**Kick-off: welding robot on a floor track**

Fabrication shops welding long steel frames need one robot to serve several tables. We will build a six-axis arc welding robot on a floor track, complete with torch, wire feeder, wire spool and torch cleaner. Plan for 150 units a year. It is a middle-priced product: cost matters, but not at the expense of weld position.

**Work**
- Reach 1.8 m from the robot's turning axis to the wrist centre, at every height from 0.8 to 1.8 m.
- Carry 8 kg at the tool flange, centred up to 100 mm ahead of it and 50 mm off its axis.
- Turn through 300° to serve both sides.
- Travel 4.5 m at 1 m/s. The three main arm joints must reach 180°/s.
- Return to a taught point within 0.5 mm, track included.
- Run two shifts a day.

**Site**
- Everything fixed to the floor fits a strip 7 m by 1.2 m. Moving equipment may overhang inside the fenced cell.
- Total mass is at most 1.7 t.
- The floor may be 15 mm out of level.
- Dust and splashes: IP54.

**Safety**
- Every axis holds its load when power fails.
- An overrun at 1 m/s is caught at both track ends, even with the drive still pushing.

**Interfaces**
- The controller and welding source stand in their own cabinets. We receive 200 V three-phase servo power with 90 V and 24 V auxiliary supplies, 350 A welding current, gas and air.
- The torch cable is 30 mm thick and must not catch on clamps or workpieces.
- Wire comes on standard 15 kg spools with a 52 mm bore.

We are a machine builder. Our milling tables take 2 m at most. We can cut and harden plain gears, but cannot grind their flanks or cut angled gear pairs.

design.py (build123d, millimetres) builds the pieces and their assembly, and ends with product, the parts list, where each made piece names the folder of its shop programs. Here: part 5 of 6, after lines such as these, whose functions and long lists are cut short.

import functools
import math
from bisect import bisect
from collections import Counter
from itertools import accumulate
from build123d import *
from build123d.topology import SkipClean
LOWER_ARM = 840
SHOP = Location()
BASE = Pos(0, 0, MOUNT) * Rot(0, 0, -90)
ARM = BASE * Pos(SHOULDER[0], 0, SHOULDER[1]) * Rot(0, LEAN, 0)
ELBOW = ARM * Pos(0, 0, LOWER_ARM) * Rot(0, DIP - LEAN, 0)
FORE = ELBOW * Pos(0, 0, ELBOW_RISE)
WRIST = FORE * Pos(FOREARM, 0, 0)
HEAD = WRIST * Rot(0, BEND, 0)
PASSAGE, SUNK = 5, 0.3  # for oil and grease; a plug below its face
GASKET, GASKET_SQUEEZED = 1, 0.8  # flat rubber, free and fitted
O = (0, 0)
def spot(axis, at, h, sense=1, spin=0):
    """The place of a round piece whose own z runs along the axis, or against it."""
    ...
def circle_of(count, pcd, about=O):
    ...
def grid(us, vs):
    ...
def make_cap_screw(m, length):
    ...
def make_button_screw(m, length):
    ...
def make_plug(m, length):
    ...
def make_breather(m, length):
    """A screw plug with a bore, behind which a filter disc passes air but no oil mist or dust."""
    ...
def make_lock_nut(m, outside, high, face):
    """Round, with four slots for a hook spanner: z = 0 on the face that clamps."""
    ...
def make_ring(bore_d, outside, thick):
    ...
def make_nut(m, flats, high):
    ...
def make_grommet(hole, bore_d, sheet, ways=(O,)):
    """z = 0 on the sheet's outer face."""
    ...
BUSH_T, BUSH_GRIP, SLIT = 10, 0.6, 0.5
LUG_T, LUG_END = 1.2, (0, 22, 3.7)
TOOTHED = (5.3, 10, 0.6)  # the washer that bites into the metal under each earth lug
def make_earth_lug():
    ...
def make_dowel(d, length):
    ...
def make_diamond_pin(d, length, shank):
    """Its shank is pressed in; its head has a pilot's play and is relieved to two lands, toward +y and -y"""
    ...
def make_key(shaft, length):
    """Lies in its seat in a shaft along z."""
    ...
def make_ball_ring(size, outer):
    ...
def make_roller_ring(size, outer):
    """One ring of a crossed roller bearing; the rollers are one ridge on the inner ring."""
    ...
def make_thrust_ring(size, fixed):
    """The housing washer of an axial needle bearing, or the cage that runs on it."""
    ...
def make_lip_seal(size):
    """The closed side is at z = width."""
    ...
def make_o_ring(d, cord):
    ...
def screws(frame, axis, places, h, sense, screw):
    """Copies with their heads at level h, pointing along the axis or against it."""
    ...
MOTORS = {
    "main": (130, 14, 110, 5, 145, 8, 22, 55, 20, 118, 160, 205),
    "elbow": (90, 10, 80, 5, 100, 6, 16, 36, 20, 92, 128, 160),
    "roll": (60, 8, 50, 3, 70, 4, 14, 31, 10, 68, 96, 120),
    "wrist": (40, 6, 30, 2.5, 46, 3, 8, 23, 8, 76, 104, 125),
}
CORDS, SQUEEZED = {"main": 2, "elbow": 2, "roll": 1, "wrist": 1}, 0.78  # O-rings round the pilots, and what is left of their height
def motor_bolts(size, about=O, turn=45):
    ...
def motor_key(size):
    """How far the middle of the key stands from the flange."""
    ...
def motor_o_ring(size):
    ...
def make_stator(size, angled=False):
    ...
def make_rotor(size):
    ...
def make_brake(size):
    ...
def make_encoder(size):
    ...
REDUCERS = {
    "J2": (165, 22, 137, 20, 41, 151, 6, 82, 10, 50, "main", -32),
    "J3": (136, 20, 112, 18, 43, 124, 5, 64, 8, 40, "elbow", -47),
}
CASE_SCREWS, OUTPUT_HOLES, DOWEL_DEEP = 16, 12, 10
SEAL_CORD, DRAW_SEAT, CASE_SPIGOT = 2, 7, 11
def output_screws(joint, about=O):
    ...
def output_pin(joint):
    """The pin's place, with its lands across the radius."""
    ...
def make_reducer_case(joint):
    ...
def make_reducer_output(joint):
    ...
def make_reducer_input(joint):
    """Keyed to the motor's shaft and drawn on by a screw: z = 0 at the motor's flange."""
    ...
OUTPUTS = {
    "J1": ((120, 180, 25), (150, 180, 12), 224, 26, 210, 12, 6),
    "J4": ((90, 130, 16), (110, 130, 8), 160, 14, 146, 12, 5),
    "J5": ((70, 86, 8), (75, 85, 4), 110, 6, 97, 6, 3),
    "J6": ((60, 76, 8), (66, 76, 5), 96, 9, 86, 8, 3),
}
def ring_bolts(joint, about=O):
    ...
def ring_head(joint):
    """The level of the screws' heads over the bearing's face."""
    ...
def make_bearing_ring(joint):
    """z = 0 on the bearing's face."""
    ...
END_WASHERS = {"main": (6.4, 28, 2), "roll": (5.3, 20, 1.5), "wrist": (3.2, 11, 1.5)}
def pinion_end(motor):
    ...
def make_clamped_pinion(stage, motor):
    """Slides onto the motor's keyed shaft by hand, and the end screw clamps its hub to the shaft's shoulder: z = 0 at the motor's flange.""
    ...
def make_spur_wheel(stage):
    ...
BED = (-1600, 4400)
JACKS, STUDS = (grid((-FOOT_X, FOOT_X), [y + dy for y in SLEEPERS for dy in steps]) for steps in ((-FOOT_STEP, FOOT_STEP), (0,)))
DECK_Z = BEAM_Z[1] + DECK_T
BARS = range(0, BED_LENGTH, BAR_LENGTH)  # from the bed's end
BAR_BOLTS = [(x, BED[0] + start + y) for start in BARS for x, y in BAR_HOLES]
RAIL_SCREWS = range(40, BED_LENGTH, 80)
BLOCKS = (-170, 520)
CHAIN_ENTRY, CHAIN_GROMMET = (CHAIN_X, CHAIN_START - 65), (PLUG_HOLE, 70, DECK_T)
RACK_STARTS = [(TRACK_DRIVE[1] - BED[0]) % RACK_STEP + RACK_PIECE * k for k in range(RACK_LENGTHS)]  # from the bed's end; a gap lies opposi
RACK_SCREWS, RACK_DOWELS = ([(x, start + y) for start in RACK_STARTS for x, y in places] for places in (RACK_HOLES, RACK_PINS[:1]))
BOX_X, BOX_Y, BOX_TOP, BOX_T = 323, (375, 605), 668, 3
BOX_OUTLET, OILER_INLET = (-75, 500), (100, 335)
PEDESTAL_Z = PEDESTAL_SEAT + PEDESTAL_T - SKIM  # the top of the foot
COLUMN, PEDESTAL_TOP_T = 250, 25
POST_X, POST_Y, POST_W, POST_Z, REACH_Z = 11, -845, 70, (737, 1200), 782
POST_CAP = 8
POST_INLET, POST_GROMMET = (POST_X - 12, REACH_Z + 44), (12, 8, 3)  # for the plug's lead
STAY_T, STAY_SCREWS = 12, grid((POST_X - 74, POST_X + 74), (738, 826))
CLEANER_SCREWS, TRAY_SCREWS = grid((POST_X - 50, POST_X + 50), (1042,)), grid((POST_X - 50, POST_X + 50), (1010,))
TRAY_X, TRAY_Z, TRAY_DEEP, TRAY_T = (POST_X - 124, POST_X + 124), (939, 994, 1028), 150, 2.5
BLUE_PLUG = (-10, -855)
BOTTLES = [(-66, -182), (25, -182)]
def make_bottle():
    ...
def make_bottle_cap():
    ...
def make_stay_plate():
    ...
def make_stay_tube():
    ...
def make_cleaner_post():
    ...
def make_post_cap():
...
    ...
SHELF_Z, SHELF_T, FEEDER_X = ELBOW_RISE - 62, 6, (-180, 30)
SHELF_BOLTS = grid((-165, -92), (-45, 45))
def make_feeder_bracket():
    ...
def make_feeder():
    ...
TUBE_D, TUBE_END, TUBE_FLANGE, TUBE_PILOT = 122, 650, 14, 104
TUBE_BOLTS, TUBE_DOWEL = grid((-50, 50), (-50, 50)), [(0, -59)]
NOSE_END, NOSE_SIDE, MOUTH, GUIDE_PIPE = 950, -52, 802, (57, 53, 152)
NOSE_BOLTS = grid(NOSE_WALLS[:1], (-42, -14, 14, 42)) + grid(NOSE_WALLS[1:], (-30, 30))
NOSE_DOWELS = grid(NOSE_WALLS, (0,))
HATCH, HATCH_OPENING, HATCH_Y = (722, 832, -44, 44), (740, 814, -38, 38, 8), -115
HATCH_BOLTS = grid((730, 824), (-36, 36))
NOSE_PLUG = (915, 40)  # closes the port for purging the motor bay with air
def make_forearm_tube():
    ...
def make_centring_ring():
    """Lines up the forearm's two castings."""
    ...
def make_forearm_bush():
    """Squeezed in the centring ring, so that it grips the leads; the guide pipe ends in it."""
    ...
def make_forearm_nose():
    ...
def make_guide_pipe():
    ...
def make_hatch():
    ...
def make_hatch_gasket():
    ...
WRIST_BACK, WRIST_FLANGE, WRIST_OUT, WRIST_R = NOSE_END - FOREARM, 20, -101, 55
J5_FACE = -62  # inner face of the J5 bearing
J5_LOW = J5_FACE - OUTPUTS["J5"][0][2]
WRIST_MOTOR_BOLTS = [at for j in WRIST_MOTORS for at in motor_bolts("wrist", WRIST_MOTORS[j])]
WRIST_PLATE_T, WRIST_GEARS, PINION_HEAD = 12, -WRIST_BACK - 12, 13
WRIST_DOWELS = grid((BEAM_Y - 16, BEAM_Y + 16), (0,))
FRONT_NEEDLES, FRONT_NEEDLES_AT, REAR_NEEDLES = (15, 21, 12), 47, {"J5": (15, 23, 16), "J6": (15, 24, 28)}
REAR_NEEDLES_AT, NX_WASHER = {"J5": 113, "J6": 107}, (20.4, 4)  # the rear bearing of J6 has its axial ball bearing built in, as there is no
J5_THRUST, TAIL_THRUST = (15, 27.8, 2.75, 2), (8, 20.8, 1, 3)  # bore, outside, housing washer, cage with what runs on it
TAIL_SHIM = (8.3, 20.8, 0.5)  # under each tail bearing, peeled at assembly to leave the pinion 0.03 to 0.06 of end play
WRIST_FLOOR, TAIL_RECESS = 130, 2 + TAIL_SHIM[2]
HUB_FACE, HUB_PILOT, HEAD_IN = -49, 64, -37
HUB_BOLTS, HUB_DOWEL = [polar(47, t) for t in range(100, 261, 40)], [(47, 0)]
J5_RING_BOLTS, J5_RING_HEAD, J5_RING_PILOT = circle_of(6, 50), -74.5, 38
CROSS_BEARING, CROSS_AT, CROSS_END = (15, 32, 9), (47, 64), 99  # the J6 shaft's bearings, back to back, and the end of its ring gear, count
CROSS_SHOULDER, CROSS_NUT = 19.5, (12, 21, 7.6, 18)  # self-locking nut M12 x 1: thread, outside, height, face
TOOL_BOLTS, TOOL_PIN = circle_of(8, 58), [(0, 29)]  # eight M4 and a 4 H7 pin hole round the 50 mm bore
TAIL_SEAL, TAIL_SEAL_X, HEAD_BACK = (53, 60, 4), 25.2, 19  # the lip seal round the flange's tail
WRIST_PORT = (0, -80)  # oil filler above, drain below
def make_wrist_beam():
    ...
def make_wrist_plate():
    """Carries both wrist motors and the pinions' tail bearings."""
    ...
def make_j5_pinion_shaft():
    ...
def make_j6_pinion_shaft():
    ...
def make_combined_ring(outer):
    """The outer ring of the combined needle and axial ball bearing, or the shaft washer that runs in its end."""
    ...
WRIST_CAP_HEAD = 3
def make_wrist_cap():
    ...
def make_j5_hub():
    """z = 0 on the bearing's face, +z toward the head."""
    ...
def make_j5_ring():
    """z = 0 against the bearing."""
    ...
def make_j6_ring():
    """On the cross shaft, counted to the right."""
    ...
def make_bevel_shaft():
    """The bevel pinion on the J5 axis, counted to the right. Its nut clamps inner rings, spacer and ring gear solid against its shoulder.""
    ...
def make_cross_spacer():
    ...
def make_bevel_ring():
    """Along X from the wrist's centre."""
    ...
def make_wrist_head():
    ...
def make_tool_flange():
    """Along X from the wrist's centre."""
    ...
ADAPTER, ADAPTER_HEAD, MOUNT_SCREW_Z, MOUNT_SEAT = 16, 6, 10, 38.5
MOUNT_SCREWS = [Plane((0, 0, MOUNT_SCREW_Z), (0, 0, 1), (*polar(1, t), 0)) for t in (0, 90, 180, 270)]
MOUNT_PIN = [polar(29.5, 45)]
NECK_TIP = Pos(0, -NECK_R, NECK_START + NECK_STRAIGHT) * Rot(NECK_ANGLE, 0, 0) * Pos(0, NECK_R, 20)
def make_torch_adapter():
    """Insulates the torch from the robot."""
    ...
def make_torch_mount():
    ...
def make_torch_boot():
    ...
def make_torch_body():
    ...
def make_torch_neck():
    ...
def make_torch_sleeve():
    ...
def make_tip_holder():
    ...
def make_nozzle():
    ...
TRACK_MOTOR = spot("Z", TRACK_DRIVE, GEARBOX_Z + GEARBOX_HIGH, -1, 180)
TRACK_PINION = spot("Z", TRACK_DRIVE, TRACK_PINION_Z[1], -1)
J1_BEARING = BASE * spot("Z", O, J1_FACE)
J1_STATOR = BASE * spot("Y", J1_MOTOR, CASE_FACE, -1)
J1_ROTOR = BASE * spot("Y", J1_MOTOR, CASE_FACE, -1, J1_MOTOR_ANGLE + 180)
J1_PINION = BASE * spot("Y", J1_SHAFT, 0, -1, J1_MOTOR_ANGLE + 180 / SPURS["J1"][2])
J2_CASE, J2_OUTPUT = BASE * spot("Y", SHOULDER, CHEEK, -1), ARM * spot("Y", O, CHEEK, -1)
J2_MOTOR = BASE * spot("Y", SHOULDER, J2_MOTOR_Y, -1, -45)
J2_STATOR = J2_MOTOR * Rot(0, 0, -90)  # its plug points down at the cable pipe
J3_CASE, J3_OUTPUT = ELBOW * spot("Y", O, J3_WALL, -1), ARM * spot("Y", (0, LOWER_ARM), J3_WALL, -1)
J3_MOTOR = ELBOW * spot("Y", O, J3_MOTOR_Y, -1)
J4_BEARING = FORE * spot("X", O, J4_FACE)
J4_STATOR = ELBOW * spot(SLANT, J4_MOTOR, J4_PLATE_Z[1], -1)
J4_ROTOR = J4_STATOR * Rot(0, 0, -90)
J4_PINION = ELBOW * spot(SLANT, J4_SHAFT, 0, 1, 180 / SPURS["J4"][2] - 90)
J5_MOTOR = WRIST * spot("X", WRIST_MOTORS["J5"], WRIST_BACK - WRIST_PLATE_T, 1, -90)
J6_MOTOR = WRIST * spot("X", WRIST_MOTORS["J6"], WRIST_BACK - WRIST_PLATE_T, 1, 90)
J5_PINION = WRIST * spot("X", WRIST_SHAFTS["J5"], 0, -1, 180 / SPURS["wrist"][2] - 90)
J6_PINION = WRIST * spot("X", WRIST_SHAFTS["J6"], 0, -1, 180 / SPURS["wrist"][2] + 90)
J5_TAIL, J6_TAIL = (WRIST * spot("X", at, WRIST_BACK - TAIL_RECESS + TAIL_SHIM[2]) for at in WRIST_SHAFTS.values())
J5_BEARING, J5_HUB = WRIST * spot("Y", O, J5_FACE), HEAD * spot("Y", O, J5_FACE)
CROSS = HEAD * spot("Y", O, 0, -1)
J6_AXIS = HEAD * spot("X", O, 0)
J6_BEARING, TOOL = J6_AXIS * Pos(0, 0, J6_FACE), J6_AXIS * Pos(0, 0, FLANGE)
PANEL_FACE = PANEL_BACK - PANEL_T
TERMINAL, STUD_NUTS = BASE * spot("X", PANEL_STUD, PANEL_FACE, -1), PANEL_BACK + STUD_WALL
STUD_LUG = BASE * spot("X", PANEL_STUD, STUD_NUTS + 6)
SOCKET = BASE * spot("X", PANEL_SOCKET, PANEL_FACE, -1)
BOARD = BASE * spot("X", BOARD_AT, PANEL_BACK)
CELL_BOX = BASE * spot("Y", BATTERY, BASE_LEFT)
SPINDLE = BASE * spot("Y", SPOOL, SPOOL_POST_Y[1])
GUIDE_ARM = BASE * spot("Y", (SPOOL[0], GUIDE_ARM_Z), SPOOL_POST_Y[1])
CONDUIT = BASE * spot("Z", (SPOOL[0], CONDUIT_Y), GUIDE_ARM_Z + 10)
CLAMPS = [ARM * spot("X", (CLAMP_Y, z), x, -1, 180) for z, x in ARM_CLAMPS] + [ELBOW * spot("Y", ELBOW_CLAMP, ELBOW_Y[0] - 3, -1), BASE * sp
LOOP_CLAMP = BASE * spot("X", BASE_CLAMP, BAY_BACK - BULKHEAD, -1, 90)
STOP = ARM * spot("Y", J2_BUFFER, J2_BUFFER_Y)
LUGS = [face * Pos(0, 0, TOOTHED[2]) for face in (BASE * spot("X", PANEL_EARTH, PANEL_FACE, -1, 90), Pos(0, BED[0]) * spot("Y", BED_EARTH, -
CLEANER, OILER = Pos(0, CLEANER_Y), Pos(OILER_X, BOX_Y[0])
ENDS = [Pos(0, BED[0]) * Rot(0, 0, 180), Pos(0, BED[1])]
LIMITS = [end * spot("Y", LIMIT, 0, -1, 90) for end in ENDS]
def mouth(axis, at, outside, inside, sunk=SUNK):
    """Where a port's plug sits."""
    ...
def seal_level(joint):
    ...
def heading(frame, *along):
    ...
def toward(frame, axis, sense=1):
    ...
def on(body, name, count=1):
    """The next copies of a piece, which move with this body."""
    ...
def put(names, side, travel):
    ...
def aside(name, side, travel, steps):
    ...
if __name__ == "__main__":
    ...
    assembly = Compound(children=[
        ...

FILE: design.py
        J1_PINION * Pos(0, 0, J1_AT[1]) * make_ball_ring(J1_BEARING_SIZE, True),  # Bearing 31306 outer-1
        J1_PINION * Pos(0, 0, J1_AT[1]) * make_ball_ring(J1_BEARING_SIZE, False),  # Bearing 31306 inner-1
        J1_PINION * Pos(0, 0, J1_KEY) * make_key(22, 20),  # Key 6x6x20-3
        J1_PINION * Pos(0, 0, J1_GEARS) * make_j1_wheel(),  # J1 spur wheel-1
        J1_PINION * Pos(0, 0, J1_END) * make_lock_nut(*J1_NUT),  # J1 lock nut-1
        BASE * make_gear_cover(),  # J1 gear cover-1
        *screws(BASE, "Y", COVER_BOLTS, COVER_FLANGE, -1, make_cap_screw(5, 16)),  # Cap screw M5x16
        BASE * spot("Y", J1_SHAFT, COVER_NOSE, -1) * make_plug(12, 10),  # Screw plug M12-1
        BASE * spot("Y", J1_DRAIN, COVER_FLANGE, -1) * make_plug(8, 8),  # Screw plug M8-1
        BASE * spot(J1_LEVEL, O, CASE_R[0] - SUNK) * make_plug(8, 8),  # Screw plug M8-2
        BASE * spot("Z", J1_FILLER, CASE_TOP - SUNK) * make_breather(10, 8),  # Breather M10-1
        BASE * make_motor_apron(),  # Motor apron-1
        *screws(BASE, "Y", APRON_SCREWS, BASE_LEFT + APRON_T, 1, make_button_screw(5, 10)),  # Button screw M5x10
        *screws(BASE, "Z", [APRON_LUG], APRON_TOP, 1, make_button_screw(5, 10)),  # Button screw M5x10
        BASE * spot("X", O, (BASE_BACK + PANEL_BACK - GASKET) / 2) * make_panel_gasket(),  # Panel gasket-1
        BASE * Pos(PANEL_BACK, 0) * make_connector_panel(),  # Connector panel-1
        LUGS[0] * Pos(0, 0, -TOOTHED[2]) * make_ring(*TOOTHED),  # Toothed washer M5-4
        LUGS[0] * make_earth_lug(),  # Earth lug-4
        *screws(LUGS[0], "Z", [O], LUG_T, 1, make_cap_screw(5, 6)),  # Cap screw M5x6
        SOCKET * make_panel_socket(),  # Panel socket-1
        SOCKET * make_panel_plug(),  # Panel plug-1
        *screws(BASE, "X", SOCKET_BOLTS, PANEL_FACE - 4, -1, make_cap_screw(4, 10)),  # Cap screw M4x10
        TERMINAL * make_welding_terminal(),  # Welding terminal-1
        TERMINAL * make_terminal_bush(),  # Terminal bush-1
        BASE * spot("X", PANEL_STUD, PANEL_BACK) * make_ring(12.2, STUD_FLANGE, STUD_WALL),  # Terminal washer-1
        BASE * spot("X", PANEL_STUD, STUD_NUTS) * make_nut(12, 18, 6),  # Thin nut M12-1
        STUD_LUG * make_welding_lug(),  # Welding lug-1
        STUD_LUG * Pos(0, 0, STUD_LUG_T) * make_nut(12, 18, 6),  # Thin nut M12-2
        BASE * spot("X", PANEL_GAS, PANEL_FACE, -1) * make_gas_fitting(),  # Gas fitting-1
        BASE * spot("X", PANEL_GAS, PANEL_BACK) * make_nut(12, 18, 6),  # Thin nut M12-3
        *screws(BOARD, "Z", BOARD_HOLES, 0, 1, make_standoff()),  # Board standoff
        BOARD * Pos(0, 0, BOARD_LIFT) * make_battery_board(),  # Battery board-1
        *screws(BOARD, "Z", BOARD_HOLES, BOARD_LIFT + BOARD_T, 1, make_cap_screw(3, 6)),  # Cap screw M3x6
        *screws(BASE, "X", PANEL_BOLTS, PANEL_FACE, -1, make_cap_screw(5, 12)),  # Cap screw M5x12
        CELL_BOX * make_battery_box(),  # Battery box-1
        *screws(CELL_BOX, "Z", BATTERY_BOLTS, 2, 1, make_cap_screw(4, 10)),  # Cap screw M4x10
        CELL_BOX * spot("Y", (CELLS[0], -3.85), -25.15) * make_cell(),  # Backup cell-1
        CELL_BOX * spot("Y", (CELLS[1], -3.85), 25.15, -1) * make_cell(),  # Backup cell-2
        CELL_BOX * spot("Y", (CELLS[2], -3.85), -25.15) * make_cell(),  # Backup cell-3
        CELL_BOX * spot("Y", (CELLS[3], -3.85), 25.15, -1) * make_cell(),  # Backup cell-4
        CELL_BOX * Pos(0, 0, 6) * make_battery_lid(),  # Battery lid-1
        *screws(CELL_BOX, "Z", LID_BOLTS, 9, 1, make_button_screw(4, 8)),  # Button screw M4x8
        BASE * make_turret(),  # Turret-1
        *screws(BASE, "Z", TURRET_BOLTS, TURRET_HEAD, 1, make_cap_screw(10, 35)),  # Cap screw M10x35
        *[BASE * spot("Z", at, z, 1, turn) * make_eye_bolt() for at, z, turn in EYES],  # Eye bolt
        BASE * mouth(*J2_PORTS[0]) * make_plug(8, 8),  # Screw plug M8-3
        BASE * mouth(*J2_PORTS[1]) * make_plug(8, 8),  # Screw plug M8-4
        J2_CASE * make_reducer_case("J2"),  # J2 reducer case-1
        J2_OUTPUT * make_reducer_output("J2"),  # J2 reducer output-1
        J2_OUTPUT * output_pin("J2") * make_diamond_pin(10, 24, DOWEL_DEEP),  # Diamond pin 10x24-1
        J2_CASE * Pos(0, 0, -5.6) * make_o_ring(REDUCERS["J2"][2] - 3.2, SEAL_CORD),  # J2 O-ring-1
        *screws(J2_CASE, "Z", circle_of(CASE_SCREWS, REDUCERS["J2"][5]), REDUCERS["J2"][1], 1, make_cap_screw(6, 30)),  # Cap screw M6x30
        J2_STATOR * make_stator("main"),  # Main motor stator-2
        J2_MOTOR * make_rotor("main"),  # Main motor rotor-3
        J2_MOTOR * make_brake("main"),  # Main motor brake-3
        J2_MOTOR * make_encoder("main"),  # Main motor encoder-3
        J2_MOTOR * Pos(0, 0, motor_key("main")) * make_key(22, 20),  # Key 6x6x20-4
        J2_MOTOR * motor_o_ring("main") * make_o_ring(MOTORS["main"][2], CORDS["main"]),  # Main motor O-ring-2
        J2_MOTOR * make_reducer_input("J2"),  # J2 reducer input-1
        *screws(J2_MOTOR, "Z", [O], MOTORS["main"][7] + DRAW_SEAT, 1, make_cap_screw(6, 20)),  # Cap screw M6x20
        *screws(J2_MOTOR, "Z", motor_bolts("main"), -MOTORS["main"][1], -1, make_cap_screw(8, 25)),  # Cap screw M8x25
        ARM * make_lower_arm(),  # Lower arm-1
        STOP * make_stop_pin(),  # J2 stop pin-1
        STOP * Pos(0, 0, STOP_COLLAR[1]) * make_j2_buffer(),  # J2 buffer-1
        *screws(STOP, "Z", [O], STOP_HEAD, 1, make_cap_screw(12, 55)),  # Cap screw M12x55
        *screws(ARM, "Y", output_screws("J2"), J2_HEADS, -1, make_cap_screw(10, 30)),  # Cap screw M10x30
        BASE * make_j2_hood(),  # J2 hood-1
        *screws(BASE, HOOD_UNDER, [O], HOOD_CORNER + 0.05, 1, make_button_screw(5, 10)),  # Button screw M5x10
        *screws(BASE, "X", [HOOD_BEHIND], HOOD_X[0] - 0.05, -1, make_button_screw(5, 10)),  # Button screw M5x10
        ELBOW * make_elbow(),  # Elbow housing-1
        J3_CASE * make_reducer_case("J3"),  # J3 reducer case-1
        J3_OUTPUT * make_reducer_output("J3"),  # J3 reducer output-1
        J3_OUTPUT * output_pin("J3") * make_diamond_pin(8, 20, DOWEL_DEEP),  # Diamond pin 8x20-1
        J3_CASE * Pos(0, 0, -5.6) * make_o_ring(REDUCERS["J3"][2] - 3.2, SEAL_CORD),  # J3 O-ring-1
        *screws(J3_CASE, "Z", circle_of(CASE_SCREWS, REDUCERS["J3"][5]), REDUCERS["J3"][1], 1, make_cap_screw(5, 30)),  # Cap screw M5x30
        J3_MOTOR * make_stator("elbow"),  # Elbow motor stator-1
        J3_MOTOR * make_rotor("elbow"),  # Elbow motor rotor-1
        J3_MOTOR * make_brake("elbow"),  # Elbow motor brake-1
        J3_MOTOR * make_encoder("elbow"),  # Elbow motor encoder-1
        J3_MOTOR * Pos(0, 0, motor_key("elbow")) * make_key(16, 20),  # Key 5x5x20-1
        J3_MOTOR * motor_o_ring("elbow") * make_o_ring(MOTORS["elbow"][2], CORDS["elbow"]),  # Elbow motor O-ring-1
        J3_MOTOR * make_reducer_input("J3"),  # J3 reducer input-1
        *screws(J3_MOTOR, "Z", [O], MOTORS["elbow"][7] + DRAW_SEAT, 1, make_cap_screw(5, 20)),  # Cap screw M5x20
        *screws(J3_MOTOR, "Z", motor_bolts("elbow"), -MOTORS["elbow"][1], -1, make_cap_screw(6, 20)),  # Cap screw M6x20
        J4_PINION * make_j4_pinion_shaft(),  # J4 hypoid pinion-1
        J4_PINION * Pos(0, 0, J4_AT[0]) * make_ball_ring(J4_BEARINGS[0], True),  # Bearing 32004 outer-1
        J4_PINION * Pos(0, 0, J4_AT[0]) * make_ball_ring(J4_BEARINGS[0], False),  # Bearing 32004 inner-1
        J4_PINION * Pos(0, 0, J4_GEARS + 6) * make_key(18, 10),  # Key 6x6x10-1
        J4_PINION * Pos(0, 0, J4_GEARS) * make_spur_wheel("J4"),  # J4 spur wheel-1
        J4_PINION * Pos(0, 0, J4_AT[1] - 1) * make_ring(17.05, 24, 1),  # Shim ring 17-1
        J4_PINION * Pos(0, 0, J4_AT[1]) * make_ball_ring(J4_BEARINGS[1], True),  # Bearing 30203 outer-1
        J4_PINION * Pos(0, 0, J4_AT[1]) * make_ball_ring(J4_BEARINGS[1], False),  # Bearing 30203 inner-1
        *screws(ELBOW, SLANT, J4_DOWELS, J4_PLATE_Z[0] - 6, 1, make_dowel(4, 12)),  # Dowel 4x12
        ELBOW * spot(SLANT, O, J4_PLATE_Z[0]) * make_j4_plate(),  # J4 motor plate-1
        *screws(ELBOW, SLANT, J4_PLATE_BOLTS, J4_PLATE_Z[1], 1, make_cap_screw(5, 30)),  # Cap screw M5x30
        J4_STATOR * make_stator("roll"),  # Roll motor stator-1
        J4_ROTOR * make_rotor("roll"),  # Roll motor rotor-1
        J4_STATOR * make_brake("roll"),  # Roll motor brake-1
        J4_STATOR * make_encoder("roll"),  # Roll motor encoder-1
        J4_ROTOR * Pos(0, 0, motor_key("roll")) * make_key(14, 10),  # Key 5x5x10-1
        J4_STATOR * motor_o_ring("roll") * make_o_ring(MOTORS["roll"][2], CORDS["roll"]),  # Roll motor O-ring-1
        J4_ROTOR * make_clamped_pinion("J4", "roll"),  # J4 motor pinion-1
        J4_ROTOR * Pos(0, 0, pinion_end("roll")) * make_ring(*END_WASHERS["roll"]),  # End washer 20-1
        *screws(J4_ROTOR, "Z", [O], pinion_end("roll") + END_WASHERS["roll"][2], 1, make_cap_screw(5, 10)),  # Cap screw M5x10
        *screws(J4_STATOR, "Z", motor_bolts("roll"), -MOTORS["roll"][1], -1, make_cap_screw(4, 16)),  # Cap screw M4x16
        ELBOW * spot(CHIN, O, CHIN_SUNK) * make_chin_plate(),  # Chin plate-1
        *screws(ELBOW, CHIN, CHIN_BOLTS, CHIN_SUNK + 2, 1, make_button_screw(4, 8)),  # Button screw M4x8
        ELBOW * spot(CHIN, CHIN_ENTRY, CHIN_SUNK + 2) * make_grommet(*CHIN_GROMMET),  # Chin grommet-1
        ELBOW * spot("X", ELBOW_PLUG, 230) * make_plug(10, 8),  # Screw plug M10-1
        ELBOW * mouth(*J3_PORTS[0]) * make_plug(8, 8),  # Screw plug M8-5
        ELBOW * mouth(*J3_PORTS[1]) * make_plug(8, 8),  # Screw plug M8-6
        ELBOW * mouth(*J4_PORTS[0], 1.5) * make_plug(10, 8),  # Screw plug M10-2
        ELBOW * mouth(*J4_PORTS[1]) * make_plug(10, 8),  # Screw plug M10-3
        CLAMPS[2] * make_harness_clamp(),  # Harness clamp-1
        *screws(CLAMPS[2], "Z", grid(CLAMP_SCREWS, (0,)), 0, 1, make_clamp_sleeve()),  # Clamp sleeve
        *screws(CLAMPS[2], "Z", grid(CLAMP_SCREWS, (0,)), SLEEVE_TOP, 1, make_cap_screw(6, 25)),  # Cap screw M6x25
        *screws(ARM, "Y", output_screws("J3", (0, LOWER_ARM)), J3_HEADS, -1, make_cap_screw(8, 25)),  # Cap screw M8x25
        CLAMPS[0] * make_harness_clamp(),  # Harness clamp-2
        *screws(CLAMPS[0], "Z", grid(CLAMP_SCREWS, (0,)), 0, 1, make_clamp_sleeve()),  # Clamp sleeve
        *screws(CLAMPS[0], "Z", grid(CLAMP_SCREWS, (0,)), SLEEVE_TOP, 1, make_cap_screw(6, 25)),  # Cap screw M6x25
        CLAMPS[1] * make_harness_clamp(),  # Harness clamp-3
        *screws(CLAMPS[1], "Z", grid(CLAMP_SCREWS, (0,)), 0, 1, make_clamp_sleeve()),  # Clamp sleeve
        *screws(CLAMPS[1], "Z", grid(CLAMP_SCREWS, (0,)), SLEEVE_TOP, 1, make_cap_screw(6, 25)),  # Cap screw M6x25
        CLAMPS[3] * make_harness_clamp(),  # Harness clamp-4
        *screws(CLAMPS[3], "Z", grid(CLAMP_SCREWS, (0,)), 0, 1, make_clamp_sleeve()),  # Clamp sleeve
        *screws(CLAMPS[3], "Z", grid(CLAMP_SCREWS, (0,)), SLEEVE_TOP, 1, make_cap_screw(6, 25)),  # Cap screw M6x25
        ELBOW * make_j3_hood(),  # J3 hood-1
        *screws(ELBOW, "Y", J3_HOOD_BOLTS, ELBOW_Y[1] + J3_HOOD_EAR, 1, make_cap_screw(4, 12)),  # Cap screw M4x12
        ELBOW * spot(SLANT, O, J4_RIM) * make_j4_cover(),  # J4 cover-1
        *screws(ELBOW, SLANT, J4_COVER_BOLTS, J4_RIM + J4_COVER_HEAD, 1, make_cap_screw(4, 12)),  # Cap screw M4x12

        J4_BEARING * make_j4_hub(),  # J4 hub-1
        *screws(FORE, "X", J4_DOWEL, ROOT - 5, 1, make_dowel(6, 16)),  # Dowel 6x16
        J4_BEARING * Pos(0, 0, -OUTPUTS["J4"][0][2]) * make_roller_ring(OUTPUTS["J4"][0], True),  # J4 bearing outer-1
        J4_BEARING * Pos(0, 0, -OUTPUTS["J4"][0][2]) * make_roller_ring(OUTPUTS["J4"][0], False),  # J4 bearing inner-1
        FORE * spot("X", O, J4_LOW) * make_j4_ring(),  # J4 hypoid ring-1
        J4_BEARING * make_bearing_ring("J4"),  # J4 bearing ring-1
        J4_BEARING * Pos(0, 0, seal_level("J4")) * make_lip_seal(OUTPUTS["J4"][1]),  # J4 lip seal-1
        FORE * make_forearm_tube(),  # Forearm tube-1
        *screws(FORE, "X", J4_RING_BOLTS, J4_RING_HEAD, -1, make_cap_screw(5, 55)),  # Cap screw M5x55
        *screws(J4_BEARING, "Z", ring_bolts("J4"), ring_head("J4"), 1, make_cap_screw(5, 16)),  # Cap screw M5x16
        FORE * spot("X", O, ELBOW_BACK + J4_BACK_SEAL[2], -1) * make_lip_seal(J4_BACK_SEAL),  # J4 rear seal-1
        FORE * spot("X", O, TUBE_END - 5.9) * make_centring_ring(),  # Centring ring-1
        FORE * spot("X", O, TUBE_END - BUSH_T / 2) * make_forearm_bush(),  # Forearm bush-1
        *screws(FORE, "X", TUBE_DOWEL, TUBE_END - 8, 1, make_dowel(6, 16)),  # Dowel 6x16
        FORE * make_forearm_nose(),  # Forearm nose-1
        FORE * spot("X", O, MOUTH, -1) * make_guide_pipe(),  # Guide pipe-1
        FORE * spot("Y", NOSE_PLUG, NOSE_SIDE) * make_plug(8, 8),  # Screw plug M8-7
        *screws(FORE, "X", NOSE_DOWELS, NOSE_END - 6, 1, make_dowel(4, 12)),  # Dowel 4x12
        *screws(FORE, "X", TUBE_BOLTS, TUBE_END - TUBE_FLANGE, -1, make_cap_screw(8, 25)),  # Cap screw M8x25
        WRIST * make_wrist_beam(),  # Wrist beam-1
        WRIST * spot("Z", WRIST_PORT, WRIST_R + 1 - SUNK) * make_plug(6, 6),  # Screw plug M6-1
        WRIST * spot("Z", WRIST_PORT, SUNK - WRIST_R - 1, -1) * make_plug(6, 6),  # Screw plug M6-2
        *screws(WRIST, "X", WRIST_DOWELS, WRIST_BACK - 6, 1, make_dowel(4, 12)),  # Dowel 4x12
        *[pinion * Pos(0, 0, FRONT_NEEDLES_AT) * make_ring(*FRONT_NEEDLES) for pinion in (J5_PINION, J6_PINION)],  # Bearing HK1512
        J5_PINION * Pos(0, 0, REAR_NEEDLES_AT["J5"]) * make_ring(*REAR_NEEDLES["J5"]),  # Bearing NK1516-1
        J6_PINION * Pos(0, 0, REAR_NEEDLES_AT["J6"]) * make_combined_ring(True),  # Bearing NX15 outer-1
        J6_PINION * Pos(0, 0, REAR_NEEDLES_AT["J6"]) * make_combined_ring(False),  # Bearing NX15 washer-1
        J5_PINION * Pos(0, 0, WRIST_FLOOR) * make_thrust_ring(J5_THRUST, True),  # Bearing AXK1528 washer-1
        J5_PINION * Pos(0, 0, WRIST_FLOOR) * make_thrust_ring(J5_THRUST, False),  # Bearing AXK1528 cage-1
        J5_PINION * make_j5_pinion_shaft(),  # J5 hypoid pinion-1
        J5_PINION * Pos(0, 0, WRIST_GEARS + 5) * make_key(10, 8),  # Key 3x3x8-1
        J5_PINION * Pos(0, 0, WRIST_GEARS) * make_spur_wheel("wrist"),  # Wrist spur wheel-1
        J5_TAIL * make_thrust_ring(TAIL_THRUST, True),  # Bearing AXK0821 washer-1
        J5_TAIL * make_thrust_ring(TAIL_THRUST, False),  # Bearing AXK0821 cage-1
        J5_TAIL * Pos(0, 0, -TAIL_SHIM[2]) * make_ring(*TAIL_SHIM),  # Peel shim 8-1
        J6_PINION * make_j6_pinion_shaft(),  # J6 hypoid pinion-1
        J6_PINION * Pos(0, 0, WRIST_GEARS + 5) * make_key(10, 8),  # Key 3x3x8-2
        J6_PINION * Pos(0, 0, WRIST_GEARS) * make_spur_wheel("wrist"),  # Wrist spur wheel-2
        J6_TAIL * make_thrust_ring(TAIL_THRUST, True),  # Bearing AXK0821 washer-2
        J6_TAIL * make_thrust_ring(TAIL_THRUST, False),  # Bearing AXK0821 cage-2
        J6_TAIL * Pos(0, 0, -TAIL_SHIM[2]) * make_ring(*TAIL_SHIM),  # Peel shim 8-2
        WRIST * Pos(WRIST_BACK, 0) * make_wrist_plate(),  # Wrist motor plate-1
        J5_MOTOR * make_stator("wrist"),  # Wrist motor stator-1
        J5_MOTOR * make_rotor("wrist"),  # Wrist motor rotor-1
        J5_MOTOR * make_brake("wrist"),  # Wrist motor brake-1
        J5_MOTOR * make_encoder("wrist"),  # Wrist motor encoder-1
        J5_MOTOR * Pos(0, 0, motor_key("wrist")) * make_key(8, 8),  # Key 2x2x8-1
        J5_MOTOR * motor_o_ring("wrist") * make_o_ring(MOTORS["wrist"][2], CORDS["wrist"]),  # Wrist motor O-ring-1
        J5_MOTOR * make_clamped_pinion("wrist", "wrist"),  # Wrist motor pinion-1
        J5_MOTOR * Pos(0, 0, pinion_end("wrist")) * make_ring(*END_WASHERS["wrist"]),  # End washer 11-1
        *screws(J5_MOTOR, "Z", [O], pinion_end("wrist") + END_WASHERS["wrist"][2], 1, make_cap_screw(3, 8)),  # Cap screw M3x8
        J6_MOTOR * make_stator("wrist"),  # Wrist motor stator-2
        J6_MOTOR * make_rotor("wrist"),  # Wrist motor rotor-2
        J6_MOTOR * make_brake("wrist"),  # Wrist motor brake-2
        J6_MOTOR * make_encoder("wrist"),  # Wrist motor encoder-2
        J6_MOTOR * Pos(0, 0, motor_key("wrist")) * make_key(8, 8),  # Key 2x2x8-2
        J6_MOTOR * motor_o_ring("wrist") * make_o_ring(MOTORS["wrist"][2], CORDS["wrist"]),  # Wrist motor O-ring-2
        J6_MOTOR * make_clamped_pinion("wrist", "wrist"),  # Wrist motor pinion-2
        J6_MOTOR * Pos(0, 0, pinion_end("wrist")) * make_ring(*END_WASHERS["wrist"]),  # End washer 11-2
        *screws(J6_MOTOR, "Z", [O], pinion_end("wrist") + END_WASHERS["wrist"][2], 1, make_cap_screw(3, 8)),  # Cap screw M3x8
        *screws(WRIST, "X", WRIST_MOTOR_BOLTS, WRIST_BACK - WRIST_PLATE_T - MOTORS["wrist"][1], -1, make_cap_screw(3, 25)),  # Cap screw M3x25
        *screws(FORE, "X", NOSE_BOLTS, NOSE_END + WRIST_FLANGE, 1, make_cap_screw(4, 30)),  # Cap screw M4x30
        J5_HUB * make_j5_hub(),  # J5 hub-1
        CROSS * Pos(0, 0, CROSS_AT[0]) * make_ball_ring(CROSS_BEARING, True),  # Bearing 7002 outer-1
        CROSS * Pos(0, 0, CROSS_AT[0]) * make_ball_ring(CROSS_BEARING, False),  # Bearing 7002 inner-1
        CROSS * Pos(0, 0, CROSS_AT[0] + CROSS_BEARING[2]) * make_cross_spacer(),  # J6 inner spacer-1
        CROSS * Pos(0, 0, CROSS_AT[1]) * make_ball_ring(CROSS_BEARING, True),  # Bearing 7002 outer-2
        CROSS * Pos(0, 0, CROSS_AT[1]) * make_ball_ring(CROSS_BEARING, False),  # Bearing 7002 inner-2
        CROSS * make_bevel_shaft(),  # J6 bevel pinion-1
        CROSS * Pos(0, 0, 81) * make_key(14, 12),  # Key 5x5x12-1
        *screws(J5_HUB, "Z", HUB_DOWEL, HUB_FACE - J5_FACE - 5.5, 1, make_dowel(4, 12)),  # Dowel 4x12
        J5_BEARING * make_bearing_ring("J5"),  # J5 bearing ring-1
        J5_BEARING * Pos(0, 0, seal_level("J5")) * make_lip_seal(OUTPUTS["J5"][1]),  # J5 lip seal-1
        J5_BEARING * Pos(0, 0, -OUTPUTS["J5"][0][2]) * make_roller_ring(OUTPUTS["J5"][0], True),  # J5 bearing outer-1
        J5_BEARING * Pos(0, 0, -OUTPUTS["J5"][0][2]) * make_roller_ring(OUTPUTS["J5"][0], False),  # J5 bearing inner-1
        HEAD * spot("Y", O, J5_LOW) * make_j5_ring(),  # J5 hypoid ring-1
        *screws(HEAD, "Y", J5_RING_BOLTS, J5_RING_HEAD, -1, make_cap_screw(4, 12)),  # Cap screw M4x12
        *screws(J5_BEARING, "Z", ring_bolts("J5"), ring_head("J5"), 1, make_cap_screw(3, 10)),  # Cap screw M3x10
        HEAD * make_wrist_head(),  # Wrist head-1
        HEAD * spot("X", O, TAIL_SEAL_X, -1) * make_lip_seal(TAIL_SEAL),  # J6 tail seal-1
        J6_AXIS * make_tool_flange(),  # Tool flange-1
        J6_BEARING * Pos(0, 0, -OUTPUTS["J6"][0][2]) * make_roller_ring(OUTPUTS["J6"][0], True),  # J6 bearing outer-1
        J6_BEARING * Pos(0, 0, -OUTPUTS["J6"][0][2]) * make_roller_ring(OUTPUTS["J6"][0], False),  # J6 bearing inner-1
        J6_AXIS * make_bevel_ring(),  # J6 bevel ring-1
        J6_BEARING * make_bearing_ring("J6"),  # J6 bearing ring-1
        J6_BEARING * Pos(0, 0, seal_level("J6")) * make_lip_seal(OUTPUTS["J6"][1]),  # J6 lip seal-1
        *screws(J6_BEARING, "Z", ring_bolts("J6"), ring_head("J6"), 1, make_cap_screw(3, 10)),  # Cap screw M3x10
        *screws(HEAD, "Y", HUB_BOLTS, HEAD_IN, 1, make_cap_screw(4, 16)),  # Cap screw M4x16
        CROSS * make_j6_ring(),  # J6 hypoid ring-1
        CROSS * Pos(0, 0, CROSS_END) * make_lock_nut(*CROSS_NUT),  # J6 lock nut-1
        WRIST * spot("Y", O, WRIST_OUT, -1) * make_wrist_cap(),  # Wrist cap-1
        *screws(WRIST, "Y", ring_bolts("J5"), WRIST_OUT - WRIST_CAP_HEAD, -1, make_cap_screw(4, 10)),  # Cap screw M4x10
        FORE * spot("Y", O, HATCH_Y - (GASKET + GASKET_SQUEEZED) / 2) * make_hatch_gasket(),  # Hatch gasket-1
        FORE * Pos(0, HATCH_Y - GASKET_SQUEEZED) * make_hatch(),  # Forearm hatch-1
        *screws(FORE, "Y", HATCH_BOLTS, HATCH_Y - GASKET_SQUEEZED - 3, -1, make_cap_screw(4, 10)),  # Cap screw M4x10
        ELBOW * make_feeder_bracket(),  # Feeder bracket-1
        *screws(ELBOW, "X", FEEDER_BOLTS, ELBOW_BACK - SHELF_T, -1, make_cap_screw(6, 16)),  # Cap screw M6x16
        ELBOW * make_feeder(),  # Wire feeder-1
        *screws(ELBOW, "Z", SHELF_BOLTS, SHELF_Z - SHELF_T, -1, make_cap_screw(6, 16)),  # Cap screw M6x16
        *screws(TOOL, "Z", TOOL_PIN, -7.5, 1, make_dowel(4, 12)),  # Dowel 4x12
        TOOL * make_torch_adapter(),  # Torch adapter-1
        *screws(TOOL, "Z", TOOL_BOLTS, ADAPTER_HEAD, 1, make_cap_screw(4, 12)),  # Cap screw M4x12
        *screws(TOOL, "Z", MOUNT_PIN, ADAPTER - 6, 1, make_dowel(4, 12)),  # Dowel 4x12
        TOOL * make_torch_mount(),  # Torch mount-1
        TOOL * make_torch_boot(),  # Torch boot-1
        TOOL * make_torch_body(),  # Torch body-1
        TOOL * make_torch_neck(),  # Torch neck-1
        TOOL * NECK_TIP * make_torch_sleeve(),  # Torch sleeve-1
        TOOL * NECK_TIP * make_tip_holder(),  # Torch tip holder-1
        TOOL * NECK_TIP * make_nozzle(),  # Torch nozzle-1
        *screws(TOOL, MOUNT_SCREWS[0], [O], MOUNT_SEAT, 1, make_cap_screw(4, 10)),  # Cap screw M4x10
        *screws(TOOL, MOUNT_SCREWS[1], [O], MOUNT_SEAT, 1, make_cap_screw(4, 10)),  # Cap screw M4x10
        *screws(TOOL, MOUNT_SCREWS[2], [O], MOUNT_SEAT, 1, make_cap_screw(4, 10)),  # Cap screw M4x10
        *screws(TOOL, MOUNT_SCREWS[3], [O], MOUNT_SEAT, 1, make_cap_screw(4, 10)),  # Cap screw M4x10
        BASE * make_spool_bracket(),  # Spool bracket-1
        BASE * make_spool_post(),  # Spool post-1
        SPINDLE * make_spool_hub(),  # Spool hub-1
        SPINDLE * make_spool_cover(),  # Spool cover-1
        SPINDLE * Pos(0, 0, SPOOL_Y[0] - SPOOL_POST_Y[1]) * make_spool(),  # Spool-1
        SPINDLE * Pos(0, 0, SPOOL_Y[0] - SPOOL_POST_Y[1]) * make_wire_coil(),  # Wire coil-1
        GUIDE_ARM * make_guide_arm(),  # Guide arm-1
        *screws(BASE, "Y", POST_BOLTS, SPOOL_POST_Y[1] - POST_WALL, -1, make_cap_screw(10, 20)),  # Cap screw M10x20
        CONDUIT * make_conduit_fitting(),  # Conduit fitting-1
        *screws(BASE, "Z", SPOOL_BOLTS, SPOOL_PAD + SPOOL_BRACKET_T, 1, make_cap_screw(10, 25)),  # Cap screw M10x25
        Pos(0, -COLUMN / 2) * make_stay_plate(),  # Stay plate-1
        Pos(POST_X, 0, REACH_Z) * make_stay_tube(),  # Stay tube-1
        Pos(POST_X, POST_Y) * make_cleaner_post(),  # Cleaner post-1
        Pos(0, 0, POST_Z[0]) * make_post_cap(),  # Post cap-1
        CLEANER * make_cleaner_plate(),  # Cleaner plate-1
        spot("Y", POST_INLET, POST_Y + POST_W / 2) * make_grommet(*POST_GROMMET),  # Post grommet-1
        *screws(SHOP, "Y", STAY_SCREWS, -COLUMN / 2 - STAY_T, -1, make_cap_screw(10, 25)),  # Cap screw M10x25
        CLEANER * make_cleaner_frame(),  # Cleaner frame-1
        CLEANER * make_cleaner_guard(),  # Cleaner guard-1
        CLEANER * make_cleaner_cylinder(),  # Cleaner cylinder-1
        CLEANER * make_cleaner_gauge(),  # Cleaner gauge-1
        CLEANER * Pos(*REAMER) * make_cleaner_silencer(),  # Cleaner silencer-1
        CLEANER * make_cleaner_bottle(),  # Cleaner bottle-1
        CLEANER * make_cleaner_bottle_cap(),  # Cleaner bottle cap-1
        CLEANER * make_cleaner_fittings(),  # Cleaner fittings-1
        *screws(CLEANER, "Y", CLEANER_SCREWS, -12, -1, make_cap_screw(8, 20)),  # Cap screw M8x20
        CLEANER * make_tray(),  # Spatter tray-1
        *screws(CLEANER, "Y", TRAY_SCREWS, -TRAY_T, -1, make_cap_screw(8, 12)),  # Cap screw M8x12
        Pos(*BLUE_PLUG, POST_Z[0] - POST_CAP) * make_blue_plug(),  # Cleaner plug-1
        Pos(*BOTTLES[0], PEDESTAL_Z) * make_bottle(),  # Bottle-1
        Pos(*BOTTLES[0], PEDESTAL_Z) * make_bottle_cap(),  # Bottle cap-1
        Pos(*BOTTLES[1], PEDESTAL_Z) * make_bottle(),  # Bottle-2
        Pos(*BOTTLES[1], PEDESTAL_Z) * make_bottle_cap(),  # Bottle cap-2
    ])

    order = [
        put(on("frame", "Sleeper", 7), toward(SHOP, "Z"), 50),
        put(on("frame", "Left beam"), toward(SHOP, "Z"), 50),
        put(on("frame", "Right beam"), toward(SHOP, "Z"), 50),
        put(on("frame", "Cross tube", 5), toward(SHOP, "Z"), 130),
        put(on("frame", "Stringer", 3), toward(SHOP, "Z"), 50),
        put(on("frame", "End plate", 2), toward(SHOP, "Z"), 300),
        put(on("frame", "Thin nut M16", len(JACKS)), toward(SHOP, "Z"), 10),
        put(on("frame", "Cap screw M16x50", len(JACKS)), toward(SHOP, "Z"), 42),
        put(on("frame", "Floor pad", 7), toward(SHOP, "X", -1), 100),
        put(on("frame", "Floor pad", 7), toward(SHOP, "X"), 100),
        put(on("frame", "Set screw M16x80", len(STUDS)), toward(SHOP, "Z"), 72),
        put(on("frame", "Washer M16", len(STUDS)), toward(SHOP, "Z"), 40),
        put(on("frame", "Nut M16", len(STUDS)), toward(SHOP, "Z"), 36),
        {"put": on("frame", "Bar bedding", 2), "in_place": "poured"},
        put(on("frame", "Left guide bar", len(BARS)), toward(SHOP, "Z"), 30),
        put(on("frame", "Right guide bar") + on("frame", "Right middle guide bar") + on("frame", "Right far guide bar"), toward(SHOP, "Z"), 30),
        put(on("frame", "Cap screw M8x16", 2 * len(BAR_BOLTS)), toward(SHOP, "Z"), 32),
        put(on("frame", "Profile rail", 2), toward(SHOP, "Z"), 60),
        put(on("frame", "Cap screw M8x25", 2 * len(RAIL_SCREWS)), toward(SHOP, "Z"), 40),
        put(on("carriage", "Guide block", 4), toward(SHOP, "Y", -1), BLOCKS[1] - BED[0] + 80),
        *(put(on("frame", "Rack"), toward(SHOP, "Z"), 40) for _ in RACK_STARTS),
        put(on("frame", "Cap screw M8x30", len(RACK_SCREWS)), toward(SHOP, "Z"), 44),
        put(on("frame", "Dowel 8x40", len(RACK_DOWELS)), toward(SHOP, "Z"), 44),
        *aside("front deck", toward(SHOP, "Z"), 60, [
            put(on("frame", "Front deck plate"), toward(SHOP, "Z"), 10),
            put(on("frame", "Clinch nut M6", 8), toward(SHOP, "Z", -1), 6),
            put(on("frame", "Deck grommet"), toward(spot("Z", CHAIN_ENTRY, DECK_Z), "Z"), 10),
        ]),
        put(on("frame", "Reference switch"), toward(SHOP, "Z"), 20),
        put(on("frame", "Cap screw M6x12", 2), toward(SHOP, "Z"), 14),
        put(on("frame", "Toothed washer M5"), toward(LUGS[1], "Z"), 8),
        put(on("frame", "Earth lug"), toward(LUGS[1], "Z"), 8),
        put(on("frame", "Cap screw M5x8"), toward(LUGS[1], "Z"), 10),
        put(on("frame", "Deck plate", 3), toward(SHOP, "Z"), 60),
        put(on("frame", "Button screw M5x8", 24), toward(SHOP, "Z"), 10),
        put(on("frame", "Track buffer", 2), toward(ENDS[0], "Y"), 75),
        put(on("frame", "Cap screw M6x20", 8), toward(ENDS[0], "Y"), 22),
        put(on("frame", "Limit switch"), toward(LIMITS[0], "Z"), 14),
        put(on("frame", "Cap screw M6x12", 2), toward(LIMITS[0], "Z"), 14),
        put(on("frame", "Track buffer", 2), toward(ENDS[1], "Y"), 75),
        put(on("frame", "Cap screw M6x20", 8), toward(ENDS[1], "Y"), 22),
        put(on("frame", "Limit switch"), toward(LIMITS[1], "Z"), 14),
        put(on("frame", "Cap screw M6x12", 2), toward(LIMITS[1], "Z"), 14),
        put(on("frame", "Drag chain run"), toward(SHOP, "Z"), 60),
        put(on("frame", "Cap screw M6x12", 2), toward(SHOP, "Z"), 14),
        put(on("frame", "Chain hood"), toward(SHOP, "Z"), 80),
        put(on("frame", "Cap screw M6x10", 4), toward(SHOP, "Z"), 12),
        *aside("carriage", toward(SHOP, "Z"), 120, [
            put(on("carriage", "Carriage plate"), toward(SHOP, "Z"), 30),
            put(on("carriage", "Block bracket", 4), toward(SHOP, "Z", -1), 30),
            put(on("carriage", "Cap screw M10x25", 12), toward(SHOP, "Z", -1), 40),
            put(on("carriage", "Switch dog"), toward(SHOP, "Y", -1), 10),
            put(on("carriage", "Cap screw M5x12", 2), toward(SHOP, "Y", -1), 14),
            put(on("carriage", "Metering block"), toward(SHOP, "Z"), 10),
            put(on("carriage", "Cap screw M5x30", 2), toward(SHOP, "Z"), 32),
            put(on("carriage", "Tube clip", 2), toward(SHOP, "Z", -1), 10),
            put(on("carriage", "Cap screw M5x8", 2), toward(SHOP, "Z", -1), 10),
            put(on("carriage", "Dowel 10x24", 2), toward(SHOP, "Z"), 18),
        ]),
        put(on("carriage", "Cap screw M8x25", 16), toward(SHOP, "Z"), 36),
        *aside("track drive", toward(SHOP, "Z"), 110, [
            put(on("carriage", "Drive plate"), toward(SHOP, "Z"), 10),
            put(on("carriage", "Track gearbox case") + on("track pinion", "Track gearbox output"), toward(SHOP, "Z"), 115),
            put(on("carriage", "Cap screw M8x16", 4), toward(SHOP, "Z", -1), 28),
            put(on("track pinion", "Key 8x7x20"), toward(TRACK_PINION, "X"), 8),
            put(on("track pinion", "Track pinion"), toward(SHOP, "Z", -1), 35),
            put(on("track pinion", "End washer 32"), toward(TRACK_PINION, "Z"), 6),
            put(on("track pinion", "Cap screw M8x16"), toward(TRACK_PINION, "Z"), 18),
        ]),
        put(on("carriage", "Washer M10", 4), toward(SHOP, "Z"), 10),
        put(on("carriage", "Cap screw M10x30", 4), toward(SHOP, "Z"), 32),
        *aside("track motor", toward(SHOP, "Z"), 80, [
            put(on("carriage", "Main motor stator") + on("track rotor", "Main motor rotor") + on("carriage", "Main motor brake") + on("carriage", "Main motor encoder"), toward(TRACK_MOTOR, "Z", -1), 60),
            put(on("track rotor", "Key 6x6x20"), toward(TRACK_MOTOR, "X"), 8),
            put(on("track rotor", "Track gearbox input"), toward(TRACK_MOTOR, "Z"), 60),
            put(on("track rotor", "Cap screw M6x20"), toward(TRACK_MOTOR, "Z"), 30),
        ]),
        put(on("carriage", "Cap screw M8x25", 4), toward(TRACK_MOTOR, "Z", -1), 27),
        put(on("frame", "Short side cover"), toward(SHOP, "Z"), 200),
        put(on("frame", "Side cover"), toward(SHOP, "Z"), 200),
        put(on("frame", "Side cover"), toward(SHOP, "Z"), 200),
        put(on("frame", "Side cover"), toward(SHOP, "Z"), 200),
        put(on("frame", "Button screw M6x10", 8), toward(SHOP, "X"), 12),
        put(on("frame", "Cover splice", 3), toward(SHOP, "X", -1), 90),
        put(on("frame", "Short side cover"), toward(SHOP, "Z"), 200),
        put(on("frame", "Side cover"), toward(SHOP, "Z"), 200),
        put(on("frame", "Side cover"), toward(SHOP, "Z"), 200),
        put(on("frame", "Side cover"), toward(SHOP, "Z"), 200),
        put(on("frame", "Button screw M6x10", 8), toward(SHOP, "X", -1), 12),
        put(on("frame", "Cover splice", 3), toward(SHOP, "X"), 90),
        put(on("frame", "Button screw M5x8", 24), toward(SHOP, "Z"), 10),
        *aside("drive box", toward(SHOP, "Z"), 380, [
            put(on("carriage", "Drive box"), toward(SHOP, "Z"), 20),
            put(on("carriage", "Clinch nut M6", 2), toward(SHOP, "Y"), 6),
            put(on("carriage", "Outlet grommet"), toward(spot("Y", BOX_OUTLET, BOX_Y[0], -1), "Z"), 10),
            put(on("carriage", "Inlet grommet"), toward(spot("Y", OILER_INLET, BOX_Y[0], -1), "Z"), 10),
        ]),
        *aside("drive box back", toward(SHOP, "Y"), 40, [
            put(on("carriage", "Drive box back"), toward(SHOP, "Y"), 20),
            put(on("carriage", "Clinch nut M6", 2), toward(SHOP, "Y", -1), 6),
            put(on("carriage", "Clinch nut M6", 2), toward(SHOP, "X"), 6),
            put(on("carriage", "Clinch nut M6", 2), toward(SHOP, "X", -1), 6),
        ]),
        put(on("carriage", "Button screw M6x10", 2), toward(SHOP, "X", -1), 12),
        put(on("carriage", "Button screw M6x10", 2), toward(SHOP, "X"), 12),
        put(on("carriage", "Cap screw M6x12", 6), toward(SHOP, "Z"), 14),
        put(on("carriage", "Drive box lid"), toward(SHOP, "Z"), 10),
        put(on("carriage", "Button screw M3x5", 4), toward(SHOP, "Z"), 7),
        put(on("carriage", "Drag chain bend"), toward(SHOP, "Z"), 260),
        put(on("carriage", "Cap screw M6x12", 2), toward(SHOP, "Y"), 14),
        put(on("carriage", "Lubricator head") + on("carriage", "Lubricator tank"), toward(SHOP, "Z"), 360),
        put(on("carriage", "Cap screw M6x12", 2), toward(SHOP, "Y", -1), 14),

        *aside("pedestal", toward(SHOP, "Z"), 60, [
            put(on("carriage", "Pedestal foot"), toward(SHOP, "Z"), 20),
            put(on("carriage", "Pedestal column"), toward(SHOP, "Z"), 20),
            put(on("carriage", "Pedestal top"), toward(SHOP, "Z"), 20),
            put(on("carriage", "Dowel 10x24", 2), toward(SHOP, "Z"), 18),
        ]),
        put(on("carriage", "Cap screw M16x40", 6), toward(SHOP, "Z"), 42),
        put(on("carriage", "Base"), toward(SHOP, "Z"), 40),
        put(on("carriage", "Cap screw M16x35", 4), toward(BASE, "Z"), 37),
        put(on("carriage", "Bulkhead grommet"), toward(BASE, "X"), 14),
        put(on("carriage", "Encoder grommet"), toward(BASE, "X"), 14),
        {"put": on("carriage", "Base clamp"), "path": [heading(BASE, -60, 0, 45), heading(BASE, -200, 0, 0)]},
        put(on("carriage", "Clamp sleeve", 2), toward(LOOP_CLAMP, "Z"), 16),
        put(on("carriage", "Cap screw M6x25", 2), toward(LOOP_CLAMP, "Z"), 27),
        put(on("carriage", "Toothed washer M5", 2), toward(LUGS[2], "Z"), 8),
        put(on("carriage", "Earth lug", 2), toward(LUGS[2], "Z"), 8),
        put(on("carriage", "Cap screw M5x10", 2), toward(LUGS[2], "Z"), 12),
        *aside("cable pipe", toward(SHOP, "Z"), 150, [
            put(on("carriage", "Cable pipe"), toward(SHOP, "Z"), 10),
            put(on("carriage", "Pipe bush"), toward(SHOP, "Z"), 100),
        ]),
        *aside("J1 pinion shaft", toward(BASE, "Y", -1), 110, [
            put(on("J1 pinion", "J1 hypoid pinion"), toward(BASE, "Y", -1), 10),
            put(on("carriage", "Bearing 32206 outer") + on("J1 pinion", "Bearing 32206 inner"), toward(BASE, "Y", -1), 110),
            put(on("J1 pinion", "J1 inner spacer"), toward(BASE, "Y", -1), 90),
        ]),
        put(on("carriage", "J1 spacer"), toward(BASE, "Y", -1), 90),
        *aside("J1 hub", toward(SHOP, "Z"), 130, [
            put(on("turret", "J1 hub"), toward(SHOP, "Z"), 10),
            put(on("carriage", "J1 bearing outer") + on("turret", "J1 bearing inner"), toward(SHOP, "Z", -1), 35),
            put(on("turret", "J1 hypoid ring"), toward(SHOP, "Z", -1), 10),
            put(on("turret", "Cap screw M8x25", 12), toward(BASE, "Z", -1), 36),
            put(on("turret", "Dowel 10x24", 2), toward(SHOP, "Z"), 18),
        ]),
        *aside("J1 sealed ring", toward(J1_BEARING, "Z"), 60, [
            put(on("carriage", "J1 bearing ring"), toward(J1_BEARING, "Z"), 10),
            put(on("carriage", "J1 lip seal"), toward(J1_BEARING, "Z"), 18),
            put(on("carriage", "Breather M6"), toward(J1_BEARING, "X", -1), 8),
        ]),
        put(on("carriage", "Cap screw M6x16", 12), toward(J1_BEARING, "Z"), 24),
        put(on("turret", "Pipe seal"), toward(SHOP, "Z"), 16),
        put(on("carriage", "Dowel 6x16", 2), toward(BASE, "Y", -1), 12),
        put(on("carriage", "J1 gear case"), toward(BASE, "Y", -1), 80),
        put(on("carriage", "Cap screw M8x30", 5), toward(BASE, "Y", -1), 32),
        {"group": "J1 motor", "steps": [
            put(on("carriage", "J1 motor stator") + on("J1 rotor", "Main motor rotor") + on("carriage", "Main motor brake") + on("carriage", "Main motor encoder"), toward(J1_STATOR, "Z", -1), 60),
            put(on("J1 rotor", "Key 6x6x20"), toward(J1_ROTOR, "X"), 8),
            put(on("carriage", "Main motor O-ring"), toward(J1_STATOR, "Z"), 60),
            put(on("J1 rotor", "J1 motor pinion"), toward(BASE, "Y", -1), 55),
            put(on("J1 rotor", "End washer 28"), toward(J1_ROTOR, "Z"), 6),
            put(on("J1 rotor", "Cap screw M6x12"), toward(J1_ROTOR, "Z"), 14),
        ]},
        {"put": ["@J1 motor"], "path": [heading(BASE, 0, 64, 0), heading(BASE, 180, 0, 0)]},
        put(on("carriage", "Cap screw M8x25"), toward(J1_STATOR, "Z", -1), 27),
        put(on("carriage", "Cap screw M8x25", 3), toward(J1_STATOR, "Z", -1), 290),
        put(on("carriage", "Bearing 31306 outer") + on("J1 pinion", "Bearing 31306 inner"), toward(BASE, "Y", -1), 70),
        put(on("J1 pinion", "Key 6x6x20"), toward(J1_PINION, "X"), 8),
        put(on("J1 pinion", "J1 spur wheel"), toward(BASE, "Y", -1), 60),
        put(on("J1 pinion", "J1 lock nut"), toward(J1_PINION, "Z"), 22),
        put(on("carriage", "J1 gear cover"), toward(BASE, "Y", -1), 20),
        put(on("carriage", "Cap screw M5x16", 8), toward(BASE, "Y", -1), 18),
        put(on("carriage", "Screw plug M12"), toward(BASE * spot("Y", J1_SHAFT, COVER_NOSE, -1), "Z"), 12),
        put(on("carriage", "Screw plug M8"), toward(BASE * spot("Y", J1_DRAIN, COVER_FLANGE, -1), "Z"), 10),
        put(on("carriage", "Screw plug M8"), toward(BASE, J1_LEVEL), 10),
        put(on("carriage", "Breather M10"), toward(BASE, "Z"), 10),
        put(on("carriage", "Motor apron"), toward(BASE, "X"), 200),
        put(on("carriage", "Button screw M5x10", 2), toward(BASE, "Y"), 12),
        put(on("carriage", "Button screw M5x10"), toward(BASE, "Z"), 12),
        put(on("carriage", "Panel gasket"), toward(BASE, "X", -1), 10),
        *aside("connector panel", toward(BASE, "X", -1), 60, [
            put(on("carriage", "Connector panel"), toward(BASE, "X", -1), 10),
            put(on("carriage", "Toothed washer M5"), toward(LUGS[0], "Z"), 8),
            put(on("carriage", "Earth lug"), toward(LUGS[0], "Z"), 8),
            put(on("carriage", "Cap screw M5x6"), toward(LUGS[0], "Z"), 8),
            put(on("carriage", "Panel socket") + on("carriage", "Panel plug"), toward(BASE, "X", -1), 25),
            put(on("carriage", "Cap screw M4x10", 4), toward(BASE, "X", -1), 12),
            put(on("carriage", "Welding terminal") + on("carriage", "Terminal bush"), toward(BASE, "X", -1), 34),
            put(on("carriage", "Terminal washer"), toward(BASE, "X"), 28),
            put(on("carriage", "Thin nut M12"), toward(BASE, "X"), 22),
            put(on("carriage", "Welding lug"), toward(BASE, "X"), 16),
            put(on("carriage", "Thin nut M12"), toward(BASE, "X"), 14),
            put(on("carriage", "Gas fitting"), toward(BASE, "X", -1), 20),
            put(on("carriage", "Thin nut M12"), toward(BASE, "X"), 16),
            put(on("carriage", "Board standoff", 2), toward(BASE, "X"), 8),
            put(on("carriage", "Battery board"), toward(BASE, "X"), 10),
            put(on("carriage", "Cap screw M3x6", 2), toward(BOARD, "Z"), 8),
        ]),
        put(on("carriage", "Cap screw M5x12", 4), toward(BASE, "X", -1), 14),
        put(on("carriage", "Battery box"), toward(BASE, "Y"), 20),
        put(on("carriage", "Cap screw M4x10", 4), toward(CELL_BOX, "Z"), 12),
        put(on("carriage", "Backup cell"), toward(BASE, "Y"), 25),
        put(on("carriage", "Backup cell"), toward(BASE, "Y"), 25),
        put(on("carriage", "Backup cell"), toward(BASE, "Y"), 25),
        put(on("carriage", "Backup cell"), toward(BASE, "Y"), 25),
        put(on("carriage", "Battery lid"), toward(BASE, "Y"), 10),
        put(on("carriage", "Button screw M4x8", 2), toward(CELL_BOX, "Z"), 10),
        put(on("turret", "Turret"), toward(SHOP, "Z"), 40),
        put(on("turret", "Cap screw M10x35", 9), toward(BASE, "Z"), 50),
        put(on("turret", "Eye bolt", len(EYES)), toward(SHOP, "Z"), 20),
        put(on("turret", "Screw plug M8"), toward(BASE * mouth(*J2_PORTS[0]), "Z"), 10),
        put(on("turret", "Screw plug M8"), toward(BASE * mouth(*J2_PORTS[1]), "Z"), 10),
        *aside("J2 reducer", toward(J2_CASE, "Z"), 30, [
            put(on("turret", "J2 reducer case") + on("arm", "J2 reducer output"), toward(J2_CASE, "Z"), 10),
            put(on("arm", "Diamond pin 10x24"), toward(J2_CASE, "Z"), 12),
            put(on("turret", "J2 O-ring"), toward(J2_CASE, "Z", -1), 20),
        ]),
        put(on("turret", "Cap screw M6x30", 16), toward(J2_CASE, "Z"), 32),
        *aside("J2 motor", toward(J2_MOTOR, "Z", -1), 100, [
            put(on("turret", "Main motor stator") + on("J2 rotor", "Main motor rotor") + on("turret", "Main motor brake") + on("turret", "Main motor encoder"), toward(J2_MOTOR, "Z", -1), 60),
            put(on("J2 rotor", "Key 6x6x20"), toward(J2_MOTOR, "X"), 8),
            put(on("turret", "Main motor O-ring"), toward(J2_MOTOR, "Z"), 60),
            put(on("J2 rotor", "J2 reducer input"), toward(J2_MOTOR, "Z"), 60),
            put(on("J2 rotor", "Cap screw M6x20"), toward(J2_MOTOR, "Z"), 70),
        ]),
        put(on("turret", "Cap screw M8x25", 4), toward(J2_MOTOR, "Z", -1), 27),
        *aside("lower arm", toward(BASE, "Y", -1), 20, [
            put(on("arm", "Lower arm"), toward(BASE, "Y", -1), 10),
            put(on("arm", "J2 stop pin"), toward(STOP, "Z"), 15),
            put(on("arm", "J2 buffer"), toward(STOP, "Z"), 30),
            put(on("arm", "Cap screw M12x55"), toward(STOP, "Z"), 70),
        ]),
        put(on("arm", "Cap screw M10x30", OUTPUT_HOLES - 1), toward(ARM, "Y", -1), 32),
        put(on("turret", "J2 hood"), toward(BASE, "Y"), 230),
        put(on("turret", "Button screw M5x10"), toward(BASE, HOOD_UNDER), 12),
        put(on("turret", "Button screw M5x10"), toward(BASE, "X", -1), 12),
        *aside("elbow", toward(BASE, "Y"), 20, [
            put(on("elbow", "Elbow housing"), toward(BASE, "Y"), 10),
            *aside("J3 reducer", toward(J3_CASE, "Z"), 30, [
                put(on("elbow", "J3 reducer case") + on("arm", "J3 reducer output"), toward(J3_CASE, "Z"), 10),
                put(on("arm", "Diamond pin 8x20"), toward(J3_CASE, "Z"), 12),
                put(on("elbow", "J3 O-ring"), toward(J3_CASE, "Z", -1), 20),
            ]),
            put(on("elbow", "Cap screw M5x30", 16), toward(J3_CASE, "Z"), 32),
            *aside("J3 motor", toward(J3_MOTOR, "Z", -1), 100, [
                put(on("elbow", "Elbow motor stator") + on("J3 rotor", "Elbow motor rotor") + on("elbow", "Elbow motor brake") + on("elbow", "Elbow motor encoder"), toward(J3_MOTOR, "Z", -1), 60),
                put(on("J3 rotor", "Key 5x5x20"), toward(J3_MOTOR, "X"), 8),
                put(on("elbow", "Elbow motor O-ring"), toward(J3_MOTOR, "Z"), 41),
                put(on("J3 rotor", "J3 reducer input"), toward(J3_MOTOR, "Z"), 60),
                put(on("J3 rotor", "Cap screw M5x20"), toward(J3_MOTOR, "Z"), 70),
            ]),
